**Kick-off: six-legged walking robot that carries a rider**

We are a young company, and two rescue services have agreed to try our first machines on sites where wheels get stuck. They need a robot that walks on six legs and carries one person with instruments over firm, broken ground. We will build five a year. It is a premium product: crews will pay for a machine that works, and an early delivery matters more to us than a low unit cost.

**Carrying**
- Rider and kit together: 200 kg. Empty mass: 200 kg at most.
- The seat takes 2,000 N; its back support takes a 400 N push.
- Seat no higher than 1.2 m, with a handhold.

**Walking**
- 1 km/h on level ground.
- Steps of at least 0.5 m from footfall to footfall, with feet lifted 70 mm.
- 0.2 m clear under the body.
- Each foot stands flat on ground tilted by 20°.
- When walking straight it passes a 1.6 m gap and takes up no more than 2.2 m in length.

**Power and safety**
- 48 V on board, charged from our 10 A chargers; 40 minutes of loaded walking per charge.
- If power fails at any point of a step, it stays standing with its rider.
- Rider and remote operator can each stop it, and no single fault may defeat the stop.
- It works outdoors and survives a shower.

**Making it**
Our workshop has mills, lathes, a router, saws, welding, printers and an assembly bay. Local firms offer sheet cutting and folding, tube bending, casting, moulding, forging, grinding, heat treatment, plating and coating. Motors, electronics and standard machine parts come from catalogues.

---

## What one foot carries

Six legs let three feet stand while three swing, so the robot needs no active balance. At the mass limit, each standing foot carries (200 + 200) kg × 9.81 / 3 = 1.31 kN in mid stride.

The feet stand at a radius of 760 mm and move 150 mm either way under the body. The body's centre stays at least 760/2 − 150 = 230 mm inside the support triangle. At a stride's end the foot nearest to the body carries 530/1,140 of the weight, or 1.82 kN. During a swing the foot gains 300 mm on the body while the body advances 300 mm: a 600 mm step.

## Lifting 1.31 kN at arm's length

The lower hip is 200 mm from the body's axis, so a foot in mid stride loads it with 1.31 kN × 0.56 m = 730 N m.

| Leg | What it needs | Verdict |
|---|---|---|
| Rotary hip and knee in series | A 730 N m hip reducer; the hip also carries the knee's drive | Heavy, costly gearing |
| Three linear limbs, each ending in a ball joint | Three drives | The ankle can still turn freely |
| Three linear limbs, the lower one rigid with the ankle | Three equal drives | Chosen |

Each limb hangs on a universal joint. Two upper limbs end in spherical eyes on the ankle. Extending all three lengthens the leg, a difference between the upper two swings it sideways, and both against the lower one raise or lower it.

The upper hips sit 220 mm up the leg frame, which gives them a 217 mm lever about the lower hip. Each pushes 730 / 0.217 / 2 = 1.7 kN. Halving that rise would need 3.4 kN each. The lower limb balances them with a pull of 2.42 kN.

The leg frames lean out by 45°. The lower limb points 42° below horizontal in mid stride and 51° with its foot drawn in. On an upright frame, the second angle would exceed the hip's ±45°.

## 2.5 kN from a motor beside the limb

A motor in line with the screw would add its 242 mm to the 608 mm of a closed upper limb. That makes 850 mm, but mid stride needs 714 mm. The motor therefore lies alongside and drives by belt.

- **Thrust:** 0.44 N m × 8 × 20/28 × 0.79 × 2π / 5 mm = 2.48 kN rated. At 1 N m it is 5.64 kN.
- **Speed:** 13,000 rpm / 5.71 × 5 mm / 60 = 190 mm/s.
- **Screw:** 16 × 5 mm, rated at 13.5 kN, or 2.4 times the peak. A pair of angular contact bearings holds it.
- **Stroke:** 300 mm. A leg that walks fore and aft uses 29 to 244 mm of its lower slide.
- **Holding:** the 1 N m brake holds 1 × 5.71 × 2π / 5 mm = 7.2 kN.

Two 12 mm guide rods keep the nut carrier from turning and tie the drive plate, housing and front cap together. Hip pins are 14 mm. At peak thrust their bushes see 5.64 kN / (2 × 14 × 12 mm²) = 17 MPa.

## The lower rod also bends

The upper eyes act 65 mm above the lower rod. At a stride's end that bends it at the ankle with 3.5 kN × 65 mm − 1.82 kN × 32 mm = 170 N m. The 28 × 22 mm steel tube has a section modulus of 1,313 mm³, so it sees 129 MPa. A foot dragged outward with a friction of 0.6 raises that to about 270 N m and 210 MPa. The notches of the rod's cross holes come on top: they must be worked out, and the rod thickened if they call for it. Four acetal pads on the carrier keep the side load off the ball nut.

## A foot that finds the ground

A 24 mm ball joint tilts ±35°. The leg's own movement uses about 10° of that. A coil spring round the joint squares the foot in the air. The stud is tightened from below, by a key that passes through sole, socket and bearing cup.

## Body, floor and seat

A 12 mm base plate and a 15 mm top ring join six 20 mm leg frames on dowels. Tie links join neighbouring frames. The battery stands on the base plate. A closed 6 mm plate on the ring is the rider's floor and the roof over most of the electrics.

Six 20 × 2 mm tubes carry the seat. If each is taken as a cantilever, it sees 2,000/6 N × 271 mm / 464 mm³ = 195 MPa. The backrest's two 14 mm bars see 400 N × 258 mm / (2 × 269 mm³) = 192 MPa.

## Current, cables and the stop

Nine loaded motors and nine idling ones draw 9 × 13.5 + 9 × 3 = 149 A; the battery gives 200 A. Every limb has its own 25 A fuse and supply lead.

The motor and encoder cables hang in a loop between the drive plate and a clip on the leg frame, then pass through the frame's window to their drive. I estimate a loop of 270 mm for ends that part by 192 mm.

The rider's button and the radio's stop channel trip a two-channel relay. Each channel opens one of two contactors in series, one safe-torque-off line and one contact in the brake supply.

## Five robots a year

Ninety hip brackets a year don't repay patterns or dies while the design may still change, so parts are cut from stock. This asks for flat plates, open pockets and bores reached from few sides.

| Pieces | Material | Process |
|---|---|---|
| Base plate, leg frames, top ring, floor plate | 6061-T6 | Laser cut, then drilled and milled as needed |
| Brackets, yokes, drive plates, carriers, ankles, eyes | 6061-T6 | Milled |
| Limb housings | 6061-T6 tube | Sawn, bored, windows milled |
| Front caps, foot discs, sockets, cage posts | 6061-T6 | Turned |
| Hip crosses, pins, ball studs | 42CrMo4 | Turned; pins and balls hardened and ground |
| Limb rods | C45 tube | Turned, ground, chromed |
| Guide pads | Acetal | Milled |
| Ball cups and retainers | Phosphor bronze | Turned |
| Stand, handle, seat rack | S355 | Cut or bent, then welded |
| Bumpers, soles | NBR | Cut from sheet |
| Fuse hood | PA12 | Printed |

Motors with gearhead and brake, ball screws, bearings, bushes, belts, drives, battery, saddle and backrest are bought.

## Assembly and service

Each limb is built on its drive plate: bearings, screw with carrier and rod, guide rods, housing, cap, motor, belt, yoke. The leg frames go on the base plate, then the ring, battery and cage. The lower limb and ankle are hung first; the upper limbs follow, then the foot. The floor plate with its electrics comes next, and the seat last. To reach the battery, the seat stand comes off and the floor plate lifts on slack leads. The limbs' fuses have their own hatch.

## Check against the brief

- **200 kg load:** to be tested. 2.42 kN against 2.48 kN rated in mid stride is a thin margin. At a stride's end, a foot dragged outward with a friction of 0.6 may need 5.5 kN of the 5.64 kN peak, by estimate. A limb that gives way could throw the rider, so it needs a stronger, heavier motor, with drive and belt to match, all sized for the worst foot load.
- **Seat, 2,000 N:** to be tested; the stand sees 195 MPa under a centred load, but the bought saddle is unproven.
- **Back support, 400 N:** to be tested; the bars see 192 MPa, but the bought clamp is unproven.
- **Empty mass:** to be weighed. The first estimate was 170 kg, but the parts add up to about 190 kg without cables, a thin margin. What motors, drives, belts, lower rods and covers add must be saved across all the other parts.
- **Speed:** to be tested. I estimate 0.85 km/h in the normal stance, which misses the target, and 1.1 km/h with the body 200 mm higher and the feet drawn in.
- **Step and lift:** met, 600 mm and 80 mm.
- **Ground clearance:** met, 265 mm under the cage's screw heads.
- **Foot tilt:** met in the normal stance, about 25° left; missed in the raised stance for speed, about 10° left. The controller must keep that stance for level ground, where the brief asks for speed, and a test must show that the robot doesn't tip with its feet drawn in.
- **Width and length:** met, 1.45 m and 1.95 m over the feet.
- **Seat height and handhold:** met in the normal stance, about 1.04 m, with a handlebar; missed in the raised stance for speed, about 1.24 m. A flat saddle, at most 60 mm high, must sit straight on the rack without a post. With the rack's top at 0.93 m and the body 0.2 m higher, that makes 1.19 m, to be measured in the stance that reaches 1 km/h.
- **48 V and charging:** met; the battery has its own socket.
- **40 minutes:** to be tested. 40 Ah at an estimated 50 A gives 48 minutes.
- **Standing without power:** to be tested. Each limb holds 7.2 kN against an estimated 5.5 kN in the normal stance. The load in the raised stance, and how far the body sinks before the brakes close, must still be worked out.
- **Stop despite one fault:** to be tested on the wired robot.
- **Shower:** to be tested. Floor, hatch and switches are sealed, but limb housings and belts are open. That saves covers and eases inspection, but lets in grit and leaves pinch points. Belts and housing windows therefore need covers, which must let the housings drain and come off for inspection. The motors are exposed too, and their specification names no water protection: the stronger ones must be sealed.
- **Five a year:** met with these processes. **Cost:** not costed. **Early delivery:** not shown; the changes listed here and the suppliers' lead times must be scheduled.

One more trade-off: the hips have no end stops of their own. The controller must keep them within ±45°. If it errs, a hip could break under the rider, so limit switches on both hip axes must trip the stop in time to halt short of 45°.

The model that follows has none of this yet. Motors, drives, belts, lower rods, weight saving, covers, hip switches, saddle and stance rule all hold up its release.

design.py (build123d, millimetres) builds the pieces and their assembly, and ends with product, the parts list, where each made piece names the folder of its shop programs. Its other words: bodies: what moves as one, the first standing still; joins: how the copies of a body hold; joints: a tree, each at 0 in the pose drawn; stops: copies that meet at the end of a range; loops: pins that close a linkage; couples: gears, screws, belts and cables; springs: their two ends; cables: drawn only; order: each copy with the way it comes from, and how far; show: about six seconds of the product at work; carries: the load of its use; yearly: how many are made in a year; spec: the ratings, loads, sizes and flows of such a product; drives: what moves each axis; tools: tool points with their payload; balances: it walks, flies, swims or balances. Part 1 of 4:

FILE: design.py
"""Rideable six-legged walker. Each leg is three ball-screw limbs in parallel: one UP limb and two UPS limbs."""
import math

from build123d import *


# ---------------------------------------------------------------- layout
# A leg's frame: origin at the lower hip, x across the leg, y up the slope of the leg frame, z down the leg.
LEGS = {"front": -90, "front right": -30, "rear right": 30, "rear": 90, "rear left": 150, "front left": 210}
HIP_RADIUS, HIP_HEIGHT, LEG_TILT = 200, 575, 45
HIP_RISE, HIP_SPREAD = 220, 134  # upper hips, from the lower one
EYE_RISE, EYE_SPREAD = 65, 30  # rod eyes, from the lower rod
LIMBS = {"lower": 0, "left": -1, "right": 1}
STROKE, SWING, LIFT, FOOT_TILT = 300, (-45, 45), (-45, 45), 35  # ends of travel
FOOT_CIRCLE, HALF_STRIDE, STEP_HEIGHT = 760, 150, 80  # of the gait
FEET = [(50, -694, 0), (518, -433, 30), (648, 356, 0), (-126, 649, 30), (-572, 356, 0), (-769, -440, 40)]  # x, y, lift: in mid stride

LEAD_IN, EDGE_BREAK = 0.5, 0.3
RUN_PLAY, SLIP, PRESS, SQUEEZE = 0.05, 0.03, 0.035, 0.5
PITCH = {3: 0.5, 4: 0.7, 5: 0.8, 6: 1, 8: 1.25, 12: 1.75}
CORE = {3: 2.5, 4: 3.3, 5: 4.2, 6: 5, 8: 6.8, 12: 10.2}
CLEAR = {3: 3.4, 4: 4.5, 5: 5.5, 6: 6.6, 8: 9}
HEAD = {3: (5.5, 2.5), 4: (7, 3), 5: (8.5, 4), 6: (10, 5), 8: (13, 6)}  # ISO 4762: head diameter, key
SUNK = {5: (9, 5.5), 6: (10.5, 6.5)}  # their counterbores

# ---------------------------------------------------------------- body
FRAME_T, FRAME_FRONT = 20, -38
FRAME_BACK = FRAME_FRONT - FRAME_T
FRAME_OUTLINE = [(30, -68), (156, 170), (177, 222), (177, 265)]  # one half
FRAME_WINDOW = [(48, 55), (110, 165), (110, 229)]
FRAME_CORNER, WINDOW_CORNER = 9, 12
FRAME_TAP, RING_TAP = 16, 12  # depths of its blind threads
HIPS = [(0, 0), (-HIP_SPREAD, HIP_RISE), (HIP_SPREAD, HIP_RISE)]
BASE_TOP, BASE_T, BASE_APOTHEM, BASE_CORNER = 563, 12, 137, 20
BASE_SCREWS, BASE_DOWELS = [(124, -11), (124, 11)], [(124, -24), (124, 24)]  # radius, across
DOWEL_D, DOWEL_L, DOWEL_OVER = 6, 20, 0.012  # ISO 2338 m6: they locate a leg frame on the base plate and under the ring
DOWEL_SLOT_W, DOWEL_SLIDE = DOWEL_D + RUN_PLAY, 1  # in the base plate a frame's first dowel stands in a hole, its second in a slot that points at the first
BASE_WINDOW_D, BATTERY_BOLT_RADIUS = 110, 80
RING_BOTTOM, RING_T, RING_APOTHEM, RING_INSIDE, RING_CORNER = 785, 15, 346, 292, 30
RING_PLAY = 0.3
RING_SCREWS, RING_DOWELS = [(336, -90), (336, 90)], [(336, 0)]
LINK_HALF, LINK_HEIGHT, LINK_SEAT, LINK_SPACER = 30, 773, 372, 25
LINK_L, LINK_W, LINK_T, LINK_SPOT_D = 84, 20, 6, 16
TRAY_T, TRAY_APOTHEM = 6, 304  # lies on the ring all round: the rider's floor, and the roof of the electrics that hang under it
TRAY_EDGE_SCREWS = [(298, -105), (298, 105)]
TRAY_BOTTOM = RING_BOTTOM + RING_T
TRAY_TOP = TRAY_BOTTOM + TRAY_T
TRAY_PORTS = {"computer": ((184, -50), 32, [5, 4, 4, 4, 5]), "stop": ((-200, -98), 12, [5])}  # place, hole, and the cables that its grommet seals one by one
PORT_CIRCLE = 8  # radius at which several cables pass a grommet
HATCH_D, KERB_D, KERB_H, KERB_SCREW_RADIUS, KERB_TAP, KERB_DRILL = 110, 160, 10, 70, 7, 8.1  # the limbs' fuses stand in the hatch, inside a kerb
HOOD_H, HOOD_WALL, HOOD_FLANGE, HOOD_SKIRT, HOOD_PLAY = 16, 3, 5, 6, 0.5  # the hood's skirt drips outside the kerb
GASKET, GASKET_GROOVE = (128, 116, 3), 2  # foam, squeezed by a third
PANEL_T = 4
PANEL_BACK = FRAME_BACK - PANEL_T
PANEL_OUTLINE = [(112, 126), (136, 170), (136, 194), (100, 222)]
PANEL_SCREWS = [(s * x, y) for x, y in ((106, 138), (124, 184)) for s in (-1, 1)]
DRIVE_PITCH, DRIVE_Y = 66, 174  # one servo drive a limb
DRIVE_AT = [(side * DRIVE_PITCH, DRIVE_Y) for side in LIMBS.values()]
CLIP_WAYS = [(233, 90), (156, 46), (24, 46)]  # heading and distance from a drive's plug to the P-clip that holds its limb's cables on the frame
CLIP_REACH, CLIP_BORE, CLIP_T, CLIP_W = 16, 16, 1.5, 12
CAGE_RADIUS, POST_D, POST_L, POST_STUD = 110, 14, 275, 12
CAGE_FLOOR_D, CAGE_FLOOR_T = 250, 5
POST_THREAD, POST_RELIEF = 8, (6, 2.5)
TIE_HOLE, TIE_DEPTH = 6, 14  # tapped ends of the cage posts and guide rods

# ---------------------------------------------------------------- hip
PIN_D, HIP_BUSH_OD, HIP_BUSH_L, HIP_BUSH_FLANGE, HIP_BUSH_T = 14, 16, 12, 22, 1  # the pins are fast in the steel cross, and turn in bushes in lugs and ears
HIP_BUSH_RADIUS, BUSH_LEAD_IN = 0.8, 1  # a bush goes in from inside its fork, and the radius under its flange lies in that lead-in
PIN_SEAT, PIN_SCREW, PIN_SCREW_L, PIN_CHAMFER = 8, 6, 25, 0.6  # a swing pin is hollow, and a sunk screw draws it into its seat in the cross
PIN_GROOVE, PIN_CENTRE = (11.6, 4.2), (4, 3)  # a set screw bears in the groove round the lift pin's middle
CROSS_D, CROSS_HALF, CROSS_BARREL, CROSS_BARREL_HALF, CROSS_NECK, CROSS_FLAT, CROSS_TAP = 20, 31, 36, 10, 16, 12.5, 11.5
END_PLAY = 0.1
LUG_IN, LUG_OUT, LUG_NOSE = CROSS_HALF + HIP_BUSH_T + END_PLAY, 45, 13
BRACKET_W, BRACKET_FLOOR, BRACKET_SCREW_Y = 34, -27, 20
KEY_W, KEY_L, KEY_H = 14, 28, 3  # locates the bracket
EAR_IN, EAR_OUT, EAR_NOSE, EAR_ROOT = CROSS_FLAT + HIP_BUSH_T + END_PLAY, 25, 12, 15
ROOT_RADIUS = 4.5  # the end mill leaves it where lugs meet their base
BRIDGE_TOP, BRIDGE_BOTTOM, YOKE_HALF, YOKE_LEG_IN, YOKE_CORNER = 38, 46, 29.5, 20, 5
YOKE_SCREW = 24.5
YOKE_NOTCH_R, YOKE_NOTCH_Y = 14, 31.5  # room for the bracket's lugs at full lift
YOKE_PILOT_D, YOKE_PILOT_H = 8, 2  # spigots under its legs
SWING_PIN_L, LIFT_PIN_L = LUG_OUT - CROSS_HALF + PIN_SEAT, 2 * EAR_OUT

# ---------------------------------------------------------------- limb: z from the hip centre, y toward the motor
PLATE_TOP, PLATE_BOTTOM, PLATE_R = 74, 84, 40
PLATE_TIP, PLATE_FACET, PLATE_HOLE_D, PLATE_HOLE_RADIUS = 34, 14, 3, 32.5
HOUSING_OD, HOUSING_ID, HOUSING_L, SPIGOT_H = 78, 73, 418, 6
SPIGOT_D = HOUSING_ID - 0.2
HOUSING_END = PLATE_BOTTOM + HOUSING_L
WINDOWS, WINDOW_ROWS, WINDOW_PITCH, WINDOW_FIRST, WINDOW_L, WINDOW_W, WINDOW_R = 8, 4, 48, 43, 38, 28, 6.5
BOSS_D, BOSS_END = 41, 114
THRUST_BORE, THRUST_OD, THRUST_W, THRUST_LIP = 12, 32, 20, 26  # a matched pair of 7201-B-2RS
THRUST_RACE, THRUST_SEAL = 18.5, (27, 0.4)  # each seal lies a little under the rings' faces, and rubs on the inner ring
THRUST_FLOOR = PLATE_BOTTOM - 2
SHOULDER = THRUST_FLOOR + THRUST_W
RING_NUT_D, RING_NUT_PITCH, RING_NUT_L, RING_NUT_NOSE, RING_NUT_BORE = 35, 1.5, 7, 31, 18  # holds the pair in its boss
BOSS_TAP, BOSS_CORE = RING_NUT_L + 3 * RING_NUT_PITCH, 14  # the tap's whole lead runs on past the nut
SPANNER_RADIUS, SPANNER_HOLE = 14, 3
SCREW_D, SCREW_LEAD, SCREW_END, SCREW_TAIL_D, SCREW_TIP_L = 16, 5, 475, 10, 14
LOCK_NUT_D, LOCK_NUT_H, LOCK_NUT_ROOM, SCREW_HEX = 22, 8, (30, 5), (5, 4)  # room for the nut's socket spanner, and a hexagon that holds the screw against it
DRAIN_AT, DRAIN_W, DRAIN_D = (-45, 23.5), 6, 4  # azimuth and radius: that room drains past the boss, on the low side of every limb
NUT_D, NUT_L, NUT_FLANGE_D, NUT_FLANGE_T, NUT_FLATS, NUT_BOLT_RADIUS = 28, 40, 48, 10, 40, 19  # ball nut
BUMPER_T, REAR_BUMPER, FRONT_BUMPER = 6, (28, 18), (42, 30)
NUT_HOME = BOSS_END + BUMPER_T
CARRIER_HOME = NUT_HOME + NUT_FLANGE_T
CARRIER_D, CARRIER_FLAT, CARRIER_BODY_L, CARRIER_L, NUT_SEAT = 72, 32, 42, 60, NUT_L + 0.5
CLAMP_W, CLAMP_H, CLAMP_CORNER, CLAMP_SCREW_Y, CLAMP_HEAD_X, SLIT = 40, 28, 8, 20.5, 10, 1.5  # the carrier's nose is a slit clamp, which locks the rod's thread
PAD_W, PAD_L, PAD_STEM, PAD_PLAY = 20, 36, (8, 4), 0.1  # a lower limb is bent as well as pulled: its carrier runs on four pads between the windows
GUIDE_D, GUIDE_X, GUIDE_BUSH_OD, GUIDE_BUSH_L = 12, 27.5, 14, 25  # two bars keep the carrier from turning, and tie the cap to the drive plate
GUIDE_SINK, GUIDE_CAP_SINK = 8, 6  # their seats in plate and cap
ROD_D, ROD_BORE, ROD_CHAMFER = 28, 22, 1
ROD_L, UPPER_ROD_L = 418, 409  # run in, ankle and eye stay further from the cap than the rear bumper gives
ROD_THREAD, ROD_PITCH, ROD_THREAD_L, ROD_NECK_L = 27, 1, 8.5, 10.5  # a rod is screwed into its carrier, and an upper rod into its eye too
ROD_FOOT, ROD_PILOT = NUT_L + 1, 48  # in the carrier: the rod's end, and where the thread gives way to a plain seat
ROD_PLAY = 0.08  # the chrome takes up 0.03 of it
ROD_HOME = CARRIER_HOME + ROD_FOOT
TIP_BUSH_L, TIP_BUSH_PLAY = 11, 0.5  # keeps the screw from whipping in the rod
CAP_INSIDE = HOUSING_END - SPIGOT_H
CAP_T, CAP_BOSS_D, CAP_BOSS_L = 5, 44, 44
CAP_END = HOUSING_END + CAP_T + CAP_BOSS_L
ROD_BUSH_OD, ROD_BUSH_L, WIPER_OD, WIPER_L = 32, 20, 36, 5
GUIDE_START = PLATE_BOTTOM + SPIGOT_H - GUIDE_SINK
GUIDE_L = CAP_INSIDE + GUIDE_CAP_SINK - GUIDE_START
GUIDE_DRAW = 1  # left under the cap, so that its screws clamp the housing
SENSOR_Y, SENSOR_D, SENSOR_L, SENSOR_TAIL, SENSOR_GAP = -26.5, 8, 56, 5, 4  # home switch, set back further than the bumper gives
MAGNET_Y, MAGNET_D, MAGNET_L = -28.5, 6, 4  # trips it
DOG_THREAD, DOG_SCREW_L, DOG_D, DOG_L, DOG_HOLE = 6, 8, 4, 1.5, 4.2  # ISO 4028 screws key the rod to carrier and ankle before their clamps are shut
DOG_Z, DOG_SLOT = 54, DOG_HOLE + ROD_PITCH  # the carrier's dog finds its slot whichever way the thread starts
ROD_CROSS_HOLE = 6.2  # one of the ankle's screws passes through the rod

BELT_PITCH, BELT_TEETH, BELT_W, MOTOR_TEETH, SCREW_TEETH = 5, 56, 16, 28, 20
BELT_BACK, BELT_TOOTH = 0.9, [(-1.8, 0.55), (-1.25, 1.8), (1.25, 1.8), (1.8, 0.55)]  # along and inside the pitch line
MOTOR_Y = 79.75  # the centre distance at which the 280 belt is tight
PULLEY_TOP, PULLEY_HUB_D, PULLEY_HUB_L, PULLEY_FLANGE, PULLEY_FACE = 47, 23, 6, 1.5, 17
BELT_MID = PULLEY_TOP + PULLEY_HUB_L + PULLEY_FLANGE + PULLEY_FACE / 2
PULLEY_L = PULLEY_HUB_L + 2 * PULLEY_FLANGE + PULLEY_FACE
SHAFT_FLAT, SHAFT_FLAT_L = 0.5, 4.2  # sunk, so that a set screw holds its pulley along its shaft
SET_SCREW_D, SET_SCREW_L = 4, 6
SHAFT_KEYS, SHAFT_KEY_L = {10: (3, 1.8, 1.4), 12: (4, 2.5, 1.8)}, 16  # DIN 6885 A: size, depths in shaft and hub
KEYWAY_TIGHT = 0.02  # P9 in the shaft, so that the key stays in while its pulley goes on
SHAFT_KEY_Z = PULLEY_TOP + PULLEY_HUB_L + 2 + SHAFT_KEY_L / 2
MOTOR_SHAFT_D, MOTOR_PILOT_D, MOTOR_BOLT_RADIUS, MOTOR_SLIDE, MOTOR_RECESS = 12, 22, 16, 2, (42, 4.5)
GEARHEAD_D, GEARHEAD_L, MOTOR_D, MOTOR_L, BRAKE_D, BRAKE_L, ENCODER_D, ENCODER_L = 56, 52, 52, 124, 56, 50, 42, 16
ADAPTER_D, ADAPTER_L, ADAPTER_SPIGOT, ADAPTER_SCREW_Z = 54, 8, (40, 12), 37
PLUG_D, PLUG_L = 9, 18  # the encoder's plug, across its tail
MOTOR_TAIL = PLATE_BOTTOM + GEARHEAD_L + MOTOR_L + BRAKE_L + ENCODER_L
TIE_W, TIE_T, TIE_LOOP, CABLE_Y = 3.6, 1, 8.5, 33  # the motor's cables lie so far from its axis
MOTOR_TIES, PLATE_TIE_Y = [(PLATE_BOTTOM + 166, 0), (PLATE_BOTTOM + 66, 30)], 45  # z, and how far round the motor the cables lie there
LIMB_CABLES = {"motor": (9, 3.1, 0), "encoder": (6, -4.6, 0), "home": (3, -1.3, -5.5)}  # diameter, and place in the bundle

# ---------------------------------------------------------------- rod eye, ankle and foot
EYE_REACH, EYE_BLOCK_END, EYE_ROD_END = 45, 19, 28  # from the ball's centre back to the clamp's face, its end, and the rod's end
EYE_PILOT, EYE_TAP, EYE_FLOOR = 35, 25, 23  # and to the ends of its plain seat, its thread and the thread's core; the clamp locks that thread
EYE_W, EYE_H, EYE_CORNER, EYE_TONGUE, EYE_NOSE, EYE_SCREW_Y, EYE_SCREW_Z, EYE_BEVEL = 34, 54, 2, 12, 16, 20, -36, 8
EYE_SLIT_END, EYE_SHOULDER = -25, 4  # the clamp's sides are bevelled toward the tongue
SWIVEL_BORE, SWIVEL_OD, SWIVEL_W, SWIVEL_RING_W, SWIVEL_BALL, SWIVEL_LIP = 10, 22, 12, 7, 18, 19.5  # spherical plain bearing GEH 10
SWIVEL_SEAT = SWIVEL_OD - 0.02  # N7 for its ring, ISO 12240-1
SNAP_RING, SNAP_GROOVE = (22.6, 19.1, 1), 1.1  # flat snap ring SB 22 in its groove, opposite the lip
ANKLE_W, ANKLE_FACE, ANKLE_ROD_END, ANKLE_BOTTOM = 52, -14, 19, -27
ANKLE_BAR_LOW, ANKLE_TOP, ANKLE_BAR_END, ANKLE_FILLET = 26, 42, 14, 6.5
ANKLE_EAR_OUT, ANKLE_GAP, ANKLE_NOSE, ANKLE_BEVEL, ANKLE_BEVEL_H = 55, 30, 10, 13, 35
ANKLE_BLEND = 4  # at the roots of the ears, and on the corners of their bar
ANKLE_SLOT = (9, 22, 56)  # width, length, y
ANKLE_CROSS_SCREW, ANKLE_SET_SCREW = (0, 3), (0, 13)  # y, z
ANKLE_SCREWS, ANKLE_SLIT_END = [(-20.5, -8), (-20.5, 3), ANKLE_CROSS_SCREW], 2  # the slit parts the floor of the rod's seat too
EAR_BORE, ANKLE_PIN_HEAD, ANKLE_PIN_L, ANKLE_PIN_SCREW = 13, (15, 2), 41, 5  # two hollow pins are screwed to a spacer in the middle ear, and clamp a ball each
PIN_SPACER_HALF = EYE_SPREAD - SWIVEL_W / 2
PIN_SPACER_SEAT = PIN_SPACER_HALF - ANKLE_EAR_OUT + ANKLE_PIN_L + 1
SEAT_Y, SEAT_Z, SEAT_D, SEAT_T, SEAT_SPIGOT_D, SEAT_SPIGOT_H = 10, 45, 58, 10, 49, 4
FOOT_DROP, BALL_D, NECK_D, COLLAR_D, STUD_D, STUD_L = 40, 24, 10, 20, 12, 32  # the ball joint inside the spring
BALL_FLAT, NECK_FILLET, STUD_SHANK, STUD_DEPTH, SEAT_BORE = 11, 2, 8, 21, 12.2
STUD_KEY, STUD_KEY_L, KEY_WAY_D, KEY_PLUG = 6, 6, 10, (14, 2, 7)  # a hexagon key reaches the ball through cup, socket and sole; a plug shuts that way
SPRING_OD, SPRING_WIRE, SPRING_ROOM, SPRING_FREE, SPRING_COILS = 58, 4, 48, 64, 4  # at the foot's full tilt its seats are 29 and 60 apart: it is neither solid nor loose
SPRING_L = 45.7  # on the tight side of a standing foot
SOCKET_D, SOCKET_T, SOCKET_BARREL, SOCKET_TOP, SOCKET_BOLT_RADIUS = 56, 5, 37, 5, 20.8
CUP_D, CUP_H, RETAINER_D, RETAINER_PITCH, RETAINER_H = 28, 15, 32, 1, SOCKET_TOP  # bronze halves of the ball's seat
DISC_TOP = FOOT_DROP - SEAT_T - SPRING_ROOM - SOCKET_T
DISC_D, DISC_T, DISC_EDGE, DISC_HOLES, DISC_HOLE_D, DISC_HOLE_RADIUS, DISC_RECESS = 128, 14, 5, 8, 20, 42, (108, 6)
DISC_PILOT = (20, 2)
SOLE_OD, SOLE_ID, SOLE_T = 124, 108, 5
BALL_HEIGHT = DISC_T + SOLE_T - DISC_TOP
UPPER_HOME = ROD_HOME + UPPER_ROD_L + EYE_ROD_END  # hip to eye, run in
LOWER_HOME = ROD_HOME + ROD_L - ANKLE_ROD_END

# ---------------------------------------------------------------- seat: x forward
SEAT_HEADING = 210
STAND_Z, STAND_D, STAND_WALL, STAND_BEND, STAND_ANGLE = 905, 20, 2, 40, 65
STAND_KNEE, STAND_END = 195, 341
STAND_PAD, STAND_PAD_RADIUS, STAND_PAD_SCREWS = (32, 66, 8), 322, [(0, -21), (0, 21)]
HUB_AF, HUB_H, HUB_BORE = 70, 25, 25  # under the rider
HUB_SCREWS = [(x, y) for x in (-20, 20) for y in (-15, 15)]
RACK_Z, RACK_T, RACK_BACK, RACK_NOSE, RACK_W = STAND_Z + HUB_H / 2, 8, -115, 300, 76
RACK_SLOTS, RACK_SLOT_W = [(-78, 56), (185, 80)], 22  # x, length
RACK_TOP = RACK_Z + RACK_T
SADDLE_POST_D, SADDLE_POST_WALL, SADDLE_POST_L, SADDLE_GRIP = 25, 2, 48, 28  # a 25 mm bicycle seat post
SADDLE_ROWS = [(-95, 60, 36), (-88, 130, 52), (-55, 176, 62), (0, 160, 58), (50, 96, 50), (100, 58, 42), (122, 30, 26)]  # x, width, height
SEAT_ROD_D, SEAT_ROD_BEND = 14, 40
BACK_ROD_X, BACK_ROD_Y, BACK_ROD_PATH = -45, 22, [(65, 60), (136, 22), (70, 0)]  # straights, each with the bend after it
BACKREST_OUTLINE, BACKREST_T, BACKREST_GRIP = [(40, 0), (44, 45), (66, 80), (66, 165)], 40, 45
BACKREST_SCREWS, BACKREST_RIM = [(-38, 122), (38, 122), (0, 48)], 16
HANDLE_FOOT, HANDLE_FOOT_X, HANDLE_SCREWS = (70, 64, 4), 100, [(-22, 0), (22, 0)]
HANDLE_ROD_X, HANDLE_ROD_Y, HANDLE_ROD_PATH = 70, 20, [(95, 85), (101, 0)]
HANDLE_BAR_D, HANDLE_BAR_WALL, HANDLE_BAR_L, GRIP_D, GRIP_L = 16, 2, 250, 24, 85

# ---------------------------------------------------------------- electrics
BATTERY_D, BATTERY_H, BATTERY_PLUG, BATTERY_PLUG_X = 210, 175, (40, 54, 22), 30
BATTERY_GRIP, BATTERY_LIP, CHARGER = (70, 100, 32), 12, (30, 12)  # a hand's recess under a lip, on two sides; the charging socket shows in the base plate's window
BOARD_APOTHEM, BOARD_T, BOARD_HOLE_D, BOARD_HOLE_RADIUS, STANDOFF_H = 75, 2, 3.2, 76, 10  # a hexagon, with three outlets toward each leg
STUD_X, CHOPPER_OUTLET = 15, (60, 61)  # the supply's two studs; azimuth and radius of the chopper's upright outlet
OUTLET_PITCH, OUTLET_MOUTH = 20, BOARD_APOTHEM + 6.4
EAR_T, EAR_L = 4.5, 12
UNITS = {  # length, width, height; azimuth and radius; the tray's side, 1 on top and -1 beneath; 90 if it lies across the radius
    "Computer": ((150, 100, 48), 30, 138, 1, 90),
    "Radio": ((110, 70, 34), 0, 255, 1, 90),
    "Inertial sensor": ((40, 40, 22), 0, 295, -1, 90),
    "Contactor": ((70, 62, 60), 110, 170, -1, 90),
    "Second contactor": ((70, 62, 60), 155, 170, -1, 90),
    "Main fuse": ((90, 40, 34), 0, 165, -1, 0),
    "Control fuse": ((34, 20, 20), 30, 215, -1, 90),
    "Converter": ((130, 70, 34), 280, 175, -1, 90),
    "Safety relay": ((90, 48, 40), 218, 175, -1, 90),
    "Brake chopper": ((100, 56, 30), 62, 168, -1, 90),
}
SERVO, SERVO_EAR = (72, 50, 28), 19  # x runs down the slope of its panel; its two screws lie so far off its middle
LIMB_PLUG, LIMB_OUTLET = (34, 22, 22), (59, 0, 3)  # on its lower end; the limb's cables leave through a clamp, toward the frame's window
SUPPLY_PLUG, SUPPLY_AT = (22, 9, 16), (18.5, 17)  # beside that plug: y, z
LINK_PLUG, LINK_TAIL = (20, 11), 34  # angled plugs on its top, in and out: length and height; x of their tails
LINKS = {"bus": (5, 16.5, "green"), "control": (8, 6.5, "yellow")}  # diameter, y, colour
PANEL_HOLE, PANEL_GRIP, PANEL_NUT = 22.3, 6, (29, 6)  # for 22 mm panel switches, IEC 60947-5-1
STOP_X, STOP_SPOT_D, STOP_BLOCK, STOP_GUARD = 265, 34, (30, 38, 34), (62, 34)  # on the rack's nose, just ahead of the handle
ISOLATOR_AT, ISOLATOR_BLOCK = (60, 250), (44, 44, 36)  # behind the rider
SLACK_RADIUS = 114  # leads between tray and body hang in a loop beside the battery, so that the tray lifts by 150 before any is unplugged

LOW, HIGH = (Align.CENTER, Align.CENTER, Align.MIN), (Align.CENTER, Align.CENTER, Align.MAX)
FLIP = Rot(180, 0, 0)
LEG = Pos(HIP_RADIUS, 0, HIP_HEIGHT) * Rot(0, 90 + LEG_TILT, 0) * Rot(0, 0, 90)  # the leg at azimuth 0
LEVEL = LEG.inverse()  # the body's axes, seen from a leg
SEAT_FACE = Pos(0, SEAT_Y, SEAT_Z) * Rot(LEG_TILT - 180, 0, 0)  # the ankle's sole; z points up into the ankle


# ---------------------------------------------------------------- features
def polar(azimuth, radius):
    return radius * math.cos(math.radians(azimuth)), radius * math.sin(math.radians(azimuth))


def round_of(count, radius, start=0):
    return [polar(start + k * 360 / count, radius) for k in range(count)]


def on_each_side(points):
    """Points given for the leg at azimuth 0, repeated for all six."""
    return [tuple(Vector(*p).rotate(Axis.Z, a))[:2] for a in LEGS.values() for p in points]


def at(points, z):
    return [Pos(x, y, z) for x, y in points]


def under(points, z):
    return [Pos(x, y, z) * FLIP for x, y in points]


def both_halves(half):
    return [*half, *[(-x, y) for x, y in reversed(half)]]


def drum(d, z0, z1, mode=Mode.ADD):
    with Locations((0, 0, z0)):
        Cylinder(d / 2, z1 - z0, align=LOW, mode=mode)


def bore(places, d, depth, lead=0):
    """Holes down from each place, with a lead-in."""
    with Locations(*places):
        Cylinder(d / 2, depth, align=HIGH, mode=Mode.SUBTRACT)
        if lead:
            Cone(d / 2, d / 2 + lead, lead, align=HIGH, mode=Mode.SUBTRACT)


def tapped(places, d, depth):
    """Blind threads, drilled two pitches deeper."""
    bore(places, d, depth)
    bore(places, CORE[d], depth + 2 * PITCH[d])


def dowel_holes(places):
    """Blind, and reamed for half a dowel."""
    bore(places, DOWEL_D, DOWEL_L / 2, LEAD_IN)
    bore(places, DOWEL_D - 0.2, DOWEL_L / 2 + 1)


def break_edges(plate):
    """Round the outline and the openings of a flat plate, on both faces."""
    levels = plate.edges().group_by(Axis.Z)
    chamfer(levels[0] + levels[-1], EDGE_BREAK)


def hex_socket(key, top, depth):
    with BuildSketch(Plane.XY.offset(top)) as shape:
        RegularPolygon(key / 2, 6, major_radius=False)
    extrude(shape.sketch, -depth, mode=Mode.SUBTRACT)


def rims(part, *circles):
    """The round edges about z that have these (diameter, z)."""
    found = part.edges().filter_by(GeomType.CIRCLE)
    return [e for e in found for d, z in circles if abs(e.radius - d / 2) < 1e-4 and (e.arc_center - Vector(0, 0, z)).length < 1e-4]


def outline(points, radius, plane=Plane.XY):
    with BuildSketch(plane) as shape:
        Polygon(*points, align=None)
        if radius:
            fillet(shape.vertices(), radius)
    return shape.sketch


def hexagon(apothem, radius):
    return outline(round_of(6, apothem / math.cos(math.radians(30))), radius)


def lug(nose, root, length, plane, foot=0):
    """A round nose at the origin, with flanks that run to a root of that half width, length along +y, and into a foot radius there."""
    turn = math.atan2(length, root) - math.acos(nose / math.hypot(root, length))
    x, y = nose * math.cos(turn), nose * math.sin(turn)
    toe = [(root + foot, length), (root + foot, length + 1)] if foot else []
    with BuildSketch(plane) as shape:
        with BuildLine():
            Polyline(both_halves([(x, y), (root, length), *toe]))
            ThreePointArc((-x, y), (0, -nose), (x, y))
        make_face()
        if foot:
            fillet([v for v in shape.vertices() if math.isclose(abs(v.X), root)], foot)
    return shape.sketch


def wrap(a, b, distance):
    """The shape that a cord makes round a circle of radius a at the origin and one of radius b on +y."""
    lean = math.asin((a - b) / distance)
    p, q = (a * math.cos(lean), a * math.sin(lean)), (b * math.cos(lean), distance + b * math.sin(lean))
    with BuildSketch() as shape:
        with BuildLine():
            Line(p, q)
            ThreePointArc(q, (0, distance + b), (-q[0], q[1]))
            Line((-q[0], q[1]), (-p[0], p[1]))
            ThreePointArc((-p[0], p[1]), (0, -a), p)
        make_face()
    return shape.sketch


def make_sleeve(od, inside, length, lead=0.3):
    with BuildPart() as sleeve:
        drum(od, 0, length)
        if lead:
            chamfer(sleeve.edges().filter_by(GeomType.CIRCLE), lead)
        drum(inside, 0, length, Mode.SUBTRACT)
    return sleeve.part


def bent_path(runs, radius):
    """A centre line in the x-z plane that starts along +x: straights, each with the bend after it (+ is up)."""
    with BuildLine() as path:
        point, heading = Vector(0, 0, 0), Vector(1, 0, 0)
        for length, angle in runs:
            Line(point, point + heading * length)
            point += heading * length
            if angle:
                side = heading.rotate(Axis.Y, -math.copysign(90, angle)) * radius
                arc = [point + side - side.rotate(Axis.Y, -angle * k / 2) for k in range(3)]
                ThreePointArc(*arc)
                point, heading = arc[-1], heading.rotate(Axis.Y, -angle)
    return path.wire()


def path_end(runs, radius):
    """Where such a centre line ends; z runs on along it."""
    path = bent_path(runs, radius)
    return Location(Plane(path @ 1, x_dir=(0, 1, 0), z_dir=path % 1))


def make_bent_rod(runs, radius, d, wall=0):
    path = bent_path(runs, radius)
    with BuildPart() as rod:
        with BuildSketch(Plane.YZ):
            Circle(d / 2)
            if wall:
                Circle(d / 2 - wall, mode=Mode.SUBTRACT)
        sweep(path=path)
    return rod.part


# ---------------------------------------------------------------- body
BRACKET_HOLES = [(0, -BRACKET_SCREW_Y), (0, BRACKET_SCREW_Y)]
BRACKET_SCREWS = [(x + u, y + v) for x, y in HIPS for u, v in BRACKET_HOLES]
LINK_SEATS = [LEVEL * Rot(0, 0, 30 * s) * Pos(LINK_SEAT, -s * LINK_HALF, LINK_HEIGHT) * Rot(0, 90, 0) for s in (-1, 1)]
BASE_DOWEL_HOLES = on_each_side(BASE_DOWELS[:1])
BASE_DOWEL_SLOTS = [Rot(0, 0, a) * Pos(*BASE_DOWELS[1]) * Rot(0, 0, 90) for a in LEGS.values()]  # x runs along each
BATTERY_BOLTS = round_of(4, BATTERY_BOLT_RADIUS, 45)
CAGE_POSTS = round_of(6, CAGE_RADIUS)
TRAY_SCREWS = on_each_side(TRAY_EDGE_SCREWS)
BOARD_HOLES = round_of(6, BOARD_HOLE_RADIUS)
HOOD_SCREWS, KERB_SCREWS = round_of(4, KERB_SCREW_RADIUS), round_of(6, KERB_SCREW_RADIUS, 15)
STAND_SCREWS = on_each_side([(STAND_PAD_RADIUS + x, y) for x, y in STAND_PAD_SCREWS])
CLIP_LINES = [Pos(x, y - LIMB_OUTLET[0], FRAME_FRONT) * Rot(0, 0, heading) * Pos(reach, 0) for (x, y), (heading, reach) in zip(DRIVE_AT, CLIP_WAYS)]  # x runs along the cables, away from the drive
CLIPS = [line * Rot(0, 0, 180 * (side < 0)) * Pos(0, -CLIP_REACH) for line, side in zip(CLIP_LINES, LIMBS.values())]
FRAME_TAPS = [(BRACKET_SCREWS, 8), (PANEL_SCREWS + [tuple(clip.position)[:2] for clip in CLIPS], 5)]


def frame_blank():
    with BuildSketch() as blank:
        add(outline(both_halves(FRAME_OUTLINE), FRAME_CORNER))
        add(outline(both_halves(FRAME_WINDOW), WINDOW_CORNER), mode=Mode.SUBTRACT)
    return blank.sketch


def make_leg_frame():
    with BuildPart() as frame:
        extrude(Pos(0, 0, FRAME_BACK) * frame_blank(), FRAME_T, dir=(0, 0, 1))
        break_edges(frame)
        with BuildSketch(Plane.XY.offset(FRAME_FRONT)):  # keyways of the hip brackets
            with Locations(*HIPS):
                SlotOverall(KEY_L + 0.2, KEY_W)
        extrude(amount=-KEY_H - 0.5, mode=Mode.SUBTRACT)
        for points, d in FRAME_TAPS:
            bore(at(points, FRAME_FRONT), d, FRAME_T)
        with Locations(LEVEL * Pos(RING_APOTHEM, 0, RING_BOTTOM)):  # ledge for the top ring
            Box(60, 400, 40, align=(Align.MAX, Align.CENTER, Align.MIN), mode=Mode.SUBTRACT)
        tapped([LEVEL * p for p in at(RING_SCREWS, RING_BOTTOM)], 6, RING_TAP)
        dowel_holes([LEVEL * p for p in at(RING_DOWELS, RING_BOTTOM)])
        with Locations(LEVEL * Pos(BASE_APOTHEM, 0, BASE_TOP)):  # land on the base plate
            Box(100, 200, 30, align=HIGH, mode=Mode.SUBTRACT)
        tapped([LEVEL * p for p in under(BASE_SCREWS, BASE_TOP)], 8, FRAME_TAP)
        dowel_holes([LEVEL * p for p in under(BASE_DOWELS, BASE_TOP)])
        with Locations(*LINK_SEATS):
            Cylinder(LINK_SPOT_D / 2, 25, align=LOW, mode=Mode.SUBTRACT)
        tapped(LINK_SEATS, 6, FRAME_TAP)
    return frame.part


def make_base_plate():
    with BuildPart() as plate:
        extrude(hexagon(BASE_APOTHEM, BASE_CORNER), BASE_T)
        drum(BASE_WINDOW_D, 0, BASE_T, Mode.SUBTRACT)
        break_edges(plate)
        with BuildSketch():
            with Locations(*BASE_DOWEL_SLOTS):
                SlotCenterToCenter(DOWEL_SLIDE, DOWEL_SLOT_W)
        extrude(amount=BASE_T, mode=Mode.SUBTRACT)
        chamfer(plate.edges(Select.LAST).group_by(Axis.Z)[-1], LEAD_IN)
        bore(at(BASE_DOWEL_HOLES, BASE_T), DOWEL_D + SLIP, BASE_T, LEAD_IN)
        bore(at(on_each_side(BASE_SCREWS), BASE_T), CLEAR[8], BASE_T)
        bore(at(BATTERY_BOLTS, BASE_T), CLEAR[6], BASE_T)
        bore(at(CAGE_POSTS, BASE_T), 8, BASE_T)
    return plate.part


def make_top_ring():
    with BuildPart() as ring:
        extrude(hexagon(RING_APOTHEM - RING_PLAY, RING_CORNER), RING_T)
        extrude(hexagon(RING_INSIDE, RING_CORNER), RING_T, mode=Mode.SUBTRACT)
        break_edges(ring)
        bore(at(on_each_side(RING_SCREWS), RING_T), CLEAR[6], RING_T)
        bore(under(on_each_side(RING_DOWELS), 0), DOWEL_D + SLIP, RING_T, LEAD_IN)
        bore(at(STAND_SCREWS + TRAY_SCREWS, RING_T), 6, RING_T)
    return ring.part


def make_tie_link():
    with BuildPart() as link:
        with BuildSketch():
            SlotOverall(LINK_L, LINK_W)
            with GridLocations(2 * LINK_HALF - 8, 0, 2, 1):
                SlotCenterToCenter(10, CLEAR[6], mode=Mode.SUBTRACT)
        extrude(amount=LINK_T)
    return link.part


def unit_place(name):
    size, azimuth, radius, side, turn = UNITS[name]
    return Rot(0, 0, azimuth) * Pos(radius, 0, TRAY_TOP if side > 0 else TRAY_BOTTOM) * Rot(0, 0, turn) * Rot(90 - 90 * side, 0, 0)


def unit_ears(size):
    return [(s * (size[0] + EAR_L) / 2, 0) for s in (-1, 1)]


UNIT_HOLES = [tuple((unit_place(name) * Pos(*ear)).position)[:2] for name in UNITS for ear in unit_ears(UNITS[name][0])]


def make_tray():
    with BuildPart() as tray:
        extrude(hexagon(TRAY_APOTHEM, RING_CORNER), TRAY_T)
        with BuildSketch():
            Circle(HATCH_D / 2)
            for place, hole, _ in TRAY_PORTS.values():
                with Locations(place):
                    Circle(hole / 2)
            with Locations(polar(*ISOLATOR_AT)):
                Circle(PANEL_HOLE / 2)
        extrude(amount=TRAY_T, mode=Mode.SUBTRACT)
        break_edges(tray)
        bore(at(TRAY_SCREWS, TRAY_T), CLEAR[6], TRAY_T)
        bore(at(KERB_SCREWS, TRAY_T), CLEAR[4], TRAY_T)
        bore(at(UNIT_HOLES, TRAY_T), 4, TRAY_T)
        bore(at(BOARD_HOLES, TRAY_T), 3, TRAY_T)
    return tray.part


def make_hatch_kerb():
    with BuildPart() as kerb:
        add(make_sleeve(KERB_D, HATCH_D, KERB_H, 0))
        bore(at(HOOD_SCREWS, KERB_H), 4, KERB_H)
        bore(under(KERB_SCREWS, 0), 4, KERB_TAP)
        bore(under(KERB_SCREWS, 0), CORE[4], KERB_DRILL)  # the drill's point leaves a floor of 0.9, which keeps the rain out
    return kerb.part


def make_hood_gasket():
    return make_sleeve(*GASKET, 0)


def make_fuse_hood():
    """z = 0 lies on the kerb."""
    dome, inside = HATCH_D + 2 * HOOD_WALL, KERB_D + 2 * HOOD_PLAY
    skirt = inside + 2 * HOOD_WALL
    with BuildPart() as hood:
        drum(skirt, -HOOD_SKIRT, HOOD_FLANGE)
        drum(dome, 0, HOOD_H)
        fillet(rims(hood, (dome, HOOD_H), (skirt, HOOD_FLANGE)), HOOD_WALL)
        bore(under([(0, 0)], -HOOD_SKIRT), inside, HOOD_SKIRT, 2 * LEAD_IN)
        drum(HATCH_D, 0, HOOD_H - HOOD_WALL, Mode.SUBTRACT)
        add(make_sleeve(GASKET[0] + 2 * HOOD_PLAY, GASKET[1] - 2 * HOOD_PLAY, GASKET_GROOVE, 0), mode=Mode.SUBTRACT)
        bore(at(HOOD_SCREWS, HOOD_FLANGE), CLEAR[4], HOOD_FLANGE)
    return hood.part


SERVO_EARS = [(x, math.copysign(SERVO_EAR, -x)) for x, _ in unit_ears(SERVO)]
SERVO_PLACES = [Pos(*p, PANEL_BACK) * FLIP * Rot(0, 0, 90) for p in DRIVE_AT]
DRIVE_HOLES = [tuple((place * Pos(*ear)).position)[:2] for place in SERVO_PLACES for ear in SERVO_EARS]


def make_drive_panel():
    with BuildPart() as panel:
        extrude(outline(both_halves(PANEL_OUTLINE), 8), PANEL_T, dir=(0, 0, 1))
        bore(at(PANEL_SCREWS, PANEL_T), CLEAR[5], PANEL_T)
        bore(at(DRIVE_HOLES, PANEL_T), 4, PANEL_T)
    return panel.part


def make_cage_post():
    """It stands on z = 0 with a threaded stud below, and has a tapped hole in its far end."""
    r, major, relief, neck = POST_D / 2, POST_THREAD / 2, POST_RELIEF[0] / 2, -POST_RELIEF[1]
    with BuildPart() as post:
        revolve(outline([(0, -POST_STUD), (major - 1, -POST_STUD), (major, 1 - POST_STUD), (major, neck), (relief, neck), (relief, 0), (r - LEAD_IN, 0),
                         (r, LEAD_IN), (r, POST_L - LEAD_IN), (r - LEAD_IN, POST_L), (0, POST_L)], 0, Plane.XZ))
        tapped([Pos(0, 0, POST_L)], TIE_HOLE, TIE_DEPTH)
    return post.part


def make_cage_floor():
    with BuildPart() as floor:
        drum(CAGE_FLOOR_D, 0, CAGE_FLOOR_T)
        break_edges(floor)
        bore(at(CAGE_POSTS, CAGE_FLOOR_T), CLEAR[6], CAGE_FLOOR_T)
    return floor.part


# ---------------------------------------------------------------- hip
ALONG_X = [Rot(0, 90, 0), Rot(0, -90, 0)]  # z turned to +x and to -x
ALONG_Y = [Rot(-90, 0, 0), Rot(90, 0, 0)]
ENDS = [Pos(), FLIP]
YOKE_SCREWS = [(x * YOKE_SCREW, y * YOKE_SCREW) for x in (-1, 1) for y in (-1, 1)]


def bush_seats(ways, inside, outside):
    """Through both sides of a fork, with the lead-in on the inner faces; the outer edges are broken."""
    bore([way * Pos(0, 0, inside) * FLIP for way in ways], HIP_BUSH_OD, outside - inside, BUSH_LEAD_IN)
    bore([way * Pos(0, 0, outside) for way in ways], HIP_BUSH_OD, LEAD_IN, LEAD_IN)


def make_hip_bracket():
    with BuildPart() as bracket:
        with Locations((0, 0, FRAME_FRONT)):
            Box(BRACKET_W, 2 * LUG_OUT, BRACKET_FLOOR - FRAME_FRONT, align=LOW)
        for side in (-1, 1):
            extrude(lug(LUG_NOSE, BRACKET_W / 2, -BRACKET_FLOOR, Plane((0, side * LUG_IN, 0), (1, 0, 0), (0, 1, 0))), LUG_OUT - LUG_IN, dir=(0, side, 0))
        with BuildSketch(Plane.XY.offset(FRAME_FRONT)):
            SlotOverall(KEY_L, KEY_W - 0.1)
        extrude(amount=-KEY_H)
        bush_seats(ALONG_Y, LUG_IN, LUG_OUT)
        bore(at(BRACKET_HOLES, BRACKET_FLOOR), CLEAR[8], BRACKET_FLOOR - FRAME_FRONT)
    return bracket.part


def make_hip_cross():
    """Its long axis is z."""
    r, barrel = CROSS_D / 2, CROSS_BARREL / 2
    half = [(r - LEAD_IN, CROSS_HALF), (r, CROSS_HALF - LEAD_IN), (r, CROSS_NECK), (barrel, CROSS_BARREL_HALF)]
    with BuildPart() as cross:
        revolve(outline([(0, CROSS_HALF), *half, *[(x, -z) for x, z in reversed(half)], (0, -CROSS_HALF)], 0, Plane.XZ))
        Box(2 * CROSS_FLAT, CROSS_BARREL + 2, 2 * CROSS_HALF + 2, mode=Mode.INTERSECT)
        bore([way * Pos(0, 0, CROSS_FLAT) for way in ALONG_X], PIN_D, CROSS_FLAT, LEAD_IN)
        bore([way * Pos(0, 0, CROSS_HALF) for way in ENDS], PIN_D, PIN_SEAT, LEAD_IN)
        tapped([way * Pos(0, 0, CROSS_HALF - PIN_SEAT) for way in ENDS], PIN_SCREW, CROSS_TAP)
        bore([ALONG_Y[0] * Pos(0, 0, barrel)], DOG_THREAD, barrel)
    return cross.part


def make_swing_pin():
    """Its outer end is z = 0."""
    with BuildPart() as pin:
        drum(PIN_D - SLIP, -SWING_PIN_L, 0)
        chamfer(pin.edges().filter_by(GeomType.CIRCLE), PIN_CHAMFER)
        bore([Pos()], CLEAR[PIN_SCREW], SWING_PIN_L)
        bore([Pos()], *SUNK[PIN_SCREW])
    return pin.part

def make_lift_pin():
    (floor, width), half = PIN_GROOVE, LIFT_PIN_L / 2
    with BuildPart() as pin:
        drum(PIN_D - SLIP, -half, half)
        chamfer(pin.edges().filter_by(GeomType.CIRCLE), PIN_CHAMFER)
        drum(2 * PIN_D, -width / 2, width / 2, Mode.SUBTRACT)
        drum(floor, -width / 2, width / 2)
        bore([way * Pos(0, 0, half) for way in ENDS], *PIN_CENTRE)
    return pin.part


def make_yoke():
    with BuildPart() as yoke:
        with BuildSketch(Plane.XY.offset(BRIDGE_TOP)):
            RectangleRounded(2 * YOKE_HALF, 2 * YOKE_HALF, YOKE_CORNER)
            with Locations((0, -YOKE_NOTCH_Y), (0, YOKE_NOTCH_Y)):
                Circle(YOKE_NOTCH_R, mode=Mode.SUBTRACT)
        extrude(amount=PLATE_TOP - BRIDGE_TOP)
        with BuildSketch(Plane.XY.offset(BRIDGE_BOTTOM)):  # room for the pulley; the belt leaves by either side
            Rectangle(2 * YOKE_LEG_IN, 4 * YOKE_HALF)
            Rectangle(4 * YOKE_HALF, 2 * YOKE_LEG_IN)
        extrude(amount=PLATE_TOP - BRIDGE_BOTTOM, mode=Mode.SUBTRACT)
        with BuildSketch(Plane.XY.offset(PLATE_TOP)):
            with Locations(*YOKE_SCREWS):
                Circle(YOKE_PILOT_D / 2 - 0.05)
        extrude(amount=YOKE_PILOT_H)
        for side in (-1, 1):
            extrude(lug(EAR_NOSE, EAR_ROOT, BRIDGE_TOP, Plane.YZ.offset(side * EAR_IN), ROOT_RADIUS), EAR_OUT - EAR_IN, dir=(side, 0, 0))
        bush_seats(ALONG_X, EAR_IN, EAR_OUT)
        bore(under(YOKE_SCREWS, BRIDGE_TOP), CLEAR[5], PLATE_TOP)
    return yoke.part


# ---------------------------------------------------------------- limb
GUIDES = [(-GUIDE_X, 0), (GUIDE_X, 0)]
NUT_BOLTS = round_of(4, NUT_BOLT_RADIUS, 45)
MOTOR_BOLTS = round_of(4, MOTOR_BOLT_RADIUS, 45)
SPANNER_HOLES = round_of(2, SPANNER_RADIUS)
DRAIN = polar(*DRAIN_AT)
PLATE_HOLES = [(x, MOTOR_Y + y) for x, y in round_of(8, PLATE_HOLE_RADIUS, 22.5)[:4]]


def make_drive_plate():
    tip = [(PLATE_TIP, MOTOR_Y + PLATE_FACET), (PLATE_FACET, MOTOR_Y + PLATE_TIP)]
    x, y = polar(math.degrees(math.atan2(*tip[0][::-1]) - math.acos(PLATE_R / math.hypot(*tip[0]))), PLATE_R)
    thickness = PLATE_BOTTOM - PLATE_TOP
    with BuildPart() as plate:
        with BuildSketch(Plane.XY.offset(PLATE_TOP)):
            with BuildLine():
                Polyline(both_halves([(x, y), *tip]))
                ThreePointArc((-x, y), (0, -PLATE_R), (x, y))
            make_face()
        extrude(amount=thickness)
        drum(SPIGOT_D, PLATE_BOTTOM, PLATE_BOTTOM + SPIGOT_H)
        drum(BOSS_D, PLATE_BOTTOM, BOSS_END)
        chamfer(rims(plate, (SPIGOT_D, PLATE_BOTTOM + SPIGOT_H)), LEAD_IN)
        end = [Pos(0, 0, BOSS_END)]
        bore(end, THRUST_LIP, BOSS_END - PLATE_TOP)
        bore(end, THRUST_OD, BOSS_END - THRUST_FLOOR)
        bore([Pos(0, 0, BOSS_END - BOSS_CORE)], THRUST_OD, LEAD_IN, LEAD_IN)
        bore(end, RING_NUT_D - RING_NUT_PITCH, BOSS_CORE)
        bore(end, RING_NUT_D, BOSS_TAP)
        with BuildSketch(Plane.XY.offset(PLATE_TOP)):
            Circle(LOCK_NUT_ROOM[0] / 2)
            SlotCenterPoint(Vector(*DRAIN) / 2, DRAIN, DRAIN_W)
        extrude(amount=LOCK_NUT_ROOM[1], mode=Mode.SUBTRACT)
        bore(under([DRAIN], PLATE_TOP), DRAIN_D, thickness + SPIGOT_H)
        bore(at(GUIDES, PLATE_BOTTOM + SPIGOT_H), GUIDE_D + SLIP, GUIDE_SINK)
        bore(under(GUIDES, PLATE_TOP), CLEAR[TIE_HOLE], thickness)
        bore(under([(0, SENSOR_Y)], PLATE_TOP), SENSOR_D, thickness + SPIGOT_H)
        bore(under(PLATE_HOLES, PLATE_TOP), PLATE_HOLE_D, thickness)
        bore(under(YOKE_SCREWS, PLATE_TOP), YOKE_PILOT_D, YOKE_PILOT_H + 0.5)
        bore(under(YOKE_SCREWS, PLATE_TOP), 5, thickness + SPIGOT_H)
        with BuildSketch(Plane.XY.offset(PLATE_TOP)):  # the motor slides in these to tighten the belt
            with Locations((0, MOTOR_Y)):
                SlotCenterToCenter(MOTOR_SLIDE, MOTOR_PILOT_D + 0.2, rotation=90)
                with Locations(*MOTOR_BOLTS):
                    SlotCenterToCenter(MOTOR_SLIDE, CLEAR[4], rotation=90)
        extrude(amount=thickness, mode=Mode.SUBTRACT)
        with BuildSketch(Plane.XY.offset(PLATE_TOP)):
            with Locations((0, MOTOR_Y)):
                SlotCenterToCenter(MOTOR_SLIDE, MOTOR_RECESS[0], rotation=90)
        extrude(amount=MOTOR_RECESS[1], mode=Mode.SUBTRACT)
    return plate.part


def make_ring_nut():
    """z = 0 bears on the outer ring of the thrust pair."""
    height = BOSS_END - SHOULDER
    with BuildPart() as nut:
        drum(RING_NUT_NOSE, 0, height)
        drum(RING_NUT_D, height - RING_NUT_L, height)
        chamfer(rims(nut, (RING_NUT_D, height), (RING_NUT_D, height - RING_NUT_L)), 1)
        drum(RING_NUT_BORE, 0, height, Mode.SUBTRACT)
        drum(THRUST_LIP, 0, 2, Mode.SUBTRACT)
        bore(at(SPANNER_HOLES, height), SPANNER_HOLE, 4)
    return nut.part


def make_housing():
    # The windows' outer edges are broken like its ends; they are drawn sharp
    with BuildPart() as housing:
        drum(HOUSING_OD, 0, HOUSING_L)
        chamfer(housing.edges().filter_by(GeomType.CIRCLE), EDGE_BREAK)
        drum(HOUSING_ID, 0, HOUSING_L, Mode.SUBTRACT)
        chamfer(rims(housing, (HOUSING_ID, 0), (HOUSING_ID, HOUSING_L)), LEAD_IN)
        with BuildSketch(*[Plane.XZ.rotated((0, 0, 360 * k / WINDOW_ROWS)) for k in range(WINDOW_ROWS)]):
            with Locations(*[(0, WINDOW_FIRST + k * WINDOW_PITCH) for k in range(WINDOWS)]):
                RectangleRounded(WINDOW_W, WINDOW_L, WINDOW_R)
        extrude(amount=HOUSING_OD, mode=Mode.SUBTRACT)
    return housing.part


def make_guide_rod():
    with BuildPart() as rod:
        drum(GUIDE_D, 0, GUIDE_L)
        chamfer(rod.edges().filter_by(GeomType.CIRCLE), LEAD_IN)
        tapped([FLIP, Pos(0, 0, GUIDE_L)], TIE_HOLE, TIE_DEPTH)
    return rod.part


def make_front_cap():
    flange = HOUSING_END + CAP_T
    with BuildPart() as cap:
        drum(SPIGOT_D, CAP_INSIDE, HOUSING_END)
        drum(HOUSING_OD, HOUSING_END, flange)
        drum(CAP_BOSS_D, flange, CAP_END)
        chamfer(rims(cap, (SPIGOT_D, CAP_INSIDE)), LEAD_IN)
        chamfer(rims(cap, (HOUSING_OD, flange), (CAP_BOSS_D, CAP_END)), 1.5)
        end = [Pos(0, 0, CAP_END)]
        bore(end, ROD_D + 1, CAP_END - CAP_INSIDE)
        bore(end, WIPER_OD, WIPER_L, LEAD_IN)
        bore([Pos(0, 0, CAP_END - WIPER_L)], ROD_BUSH_OD, ROD_BUSH_L + 1, LEAD_IN)
        bore(under(GUIDES, CAP_INSIDE), GUIDE_D + SLIP, GUIDE_CAP_SINK + GUIDE_DRAW, LEAD_IN)
        bore(under(GUIDES, CAP_INSIDE), CLEAR[6], flange - CAP_INSIDE)
    return cap.part


CLAMP_Z = (CARRIER_BODY_L + SLIT + CARRIER_L) / 2
CLAMP_SCREW = Pos(0, CLAMP_SCREW_Y, CLAMP_Z) * ALONG_X[0]
CARRIER_KEY = Pos(0, 0, DOG_Z) * ALONG_X[1]  # a guide rod passes over this set screw, and keeps it in
PAD_SEATS = [Rot(0, 0, 45 + 90 * k) * Pos(0, CARRIER_FLAT, CARRIER_BODY_L / 2) * ALONG_Y[0] for k in range(4)]
ROD_SLOT = Pos(0, 0, -ROD_FOOT) * CARRIER_KEY * Pos(0, 0, ROD_D / 2)
ROD_KEY, ROD_CROSS = [Pos(0, ROD_D / 2, ROD_L - ANKLE_ROD_END + z) * ALONG_Y[0] for _, z in (ANKLE_SET_SCREW, ANKLE_CROSS_SCREW)]


def make_nut_carrier():
    """z = 0 lies on the ball nut's flange."""
    with BuildPart() as carrier:
        with BuildSketch():
            Circle(CARRIER_D / 2)
            Rectangle(2 * CARRIER_FLAT, 2 * CARRIER_FLAT, rotation=45, mode=Mode.INTERSECT)
        extrude(amount=CARRIER_BODY_L)
        with BuildSketch(Plane.XY.offset(CARRIER_BODY_L)) as nose:
            Rectangle(CLAMP_W, CLAMP_H, align=(Align.CENTER, Align.MIN))
            fillet(nose.vertices().group_by(Axis.Y)[-1], CLAMP_CORNER)
            Circle(CLAMP_W / 2)
        extrude(amount=CARRIER_L - CARRIER_BODY_L)
        bore([FLIP], NUT_D + RUN_PLAY, NUT_SEAT, LEAD_IN)
        bore([FLIP], ROD_THREAD, CARRIER_L)
        bore([Pos(0, 0, CARRIER_L)], ROD_D, CARRIER_L - ROD_PILOT, LEAD_IN)
        with Locations((0, 0, CARRIER_BODY_L)):  # one saw cut frees the jaws, the other parts them
            Box(CARRIER_D, CARRIER_D, SLIT, align=(Align.CENTER, Align.MIN, Align.MIN), mode=Mode.SUBTRACT)
            Box(SLIT, CARRIER_D, CARRIER_L, align=(Align.CENTER, Align.MIN, Align.MIN), mode=Mode.SUBTRACT)
        mouth = [CLAMP_SCREW * Pos(0, 0, CLAMP_W / 2)]
        bore(mouth, 6, CLAMP_W)
        bore(mouth, CLEAR[6], CLAMP_W / 2)
        bore(mouth, SUNK[6][0], CLAMP_W / 2 - CLAMP_HEAD_X)
        bore([CARRIER_KEY * Pos(0, 0, CLAMP_W / 2)], DOG_THREAD, CLAMP_W / 2)
        bore(under(GUIDES, 0), GUIDE_BUSH_OD, GUIDE_BUSH_L, LEAD_IN)
        bore(under(GUIDES, 0), GUIDE_D + 1, CARRIER_BODY_L)
        tapped(under(NUT_BOLTS, 0), 5, 12)
        bore(under([(0, MAGNET_Y)], 0), MAGNET_D, MAGNET_L)
        bore(PAD_SEATS, PAD_STEM[0], PAD_STEM[1] + 1, LEAD_IN)
    return carrier.part


def make_guide_pad():
    """z = 0 lies on a flat of the carrier, and y runs along the limb."""
    stem, depth = PAD_STEM[0] + 2 * PRESS, PAD_STEM[1]
    with BuildPart() as pad:
        with BuildSketch(Plane.XZ):
            Rectangle(PAD_W, HOUSING_ID, align=(Align.CENTER, Align.MIN))
            with Locations((0, -CARRIER_FLAT)):
                Circle((HOUSING_ID - PAD_PLAY) / 2, mode=Mode.INTERSECT)
        extrude(amount=PAD_L / 2, both=True)
        drum(stem, -depth, 0)
    return pad.part


def make_rod():
    with BuildPart() as rod:
        drum(ROD_THREAD, 0, ROD_NECK_L)
        drum(ROD_D - ROD_PLAY, ROD_NECK_L, ROD_L)
        chamfer(rims(rod, (ROD_THREAD, 0), (ROD_D - ROD_PLAY, ROD_L)), ROD_CHAMFER)
        chamfer(rims(rod, (ROD_D - ROD_PLAY, ROD_NECK_L)), 0.4)
        drum(ROD_BORE, 0, ROD_L, Mode.SUBTRACT)
        with BuildSketch(Plane(ROD_SLOT)):
            SlotOverall(DOG_SLOT, DOG_HOLE)
        extrude(amount=-ROD_D / 2, mode=Mode.SUBTRACT)
        bore([ROD_KEY], DOG_HOLE, ROD_D / 2)
        bore([ROD_CROSS], ROD_CROSS_HOLE, ROD_D)
    return rod.part


def make_upper_rod():
    shoulders = ROD_NECK_L, UPPER_ROD_L - ROD_NECK_L
    with BuildPart() as rod:
        drum(ROD_THREAD, 0, UPPER_ROD_L)
        drum(ROD_D - ROD_PLAY, *shoulders)
        chamfer(rims(rod, (ROD_THREAD, 0), (ROD_THREAD, UPPER_ROD_L)), ROD_CHAMFER)
        chamfer(rims(rod, *[(ROD_D - ROD_PLAY, z) for z in shoulders]), 0.4)
        drum(ROD_BORE, 0, UPPER_ROD_L, Mode.SUBTRACT)
        with BuildSketch(Plane(ROD_SLOT)):
            SlotOverall(DOG_SLOT, DOG_HOLE)
        extrude(amount=-ROD_D / 2, mode=Mode.SUBTRACT)
    return rod.part


def make_tip_bush():
    return make_sleeve(ROD_BORE - TIP_BUSH_PLAY, SCREW_TAIL_D, TIP_BUSH_L, 1)


def make_rear_bumper():
    return make_sleeve(*REAR_BUMPER, BUMPER_T, 0)


def make_front_bumper():
    return make_sleeve(*FRONT_BUMPER, BUMPER_T, 0)


# ---------------------------------------------------------------- rod eye, ankle and foot
EYE_CBORE = (9, 5)
ANKLE_PINS = [Pos(0, EYE_RISE) * way * Pos(0, 0, ANKLE_EAR_OUT) for way in ALONG_X[::-1]]
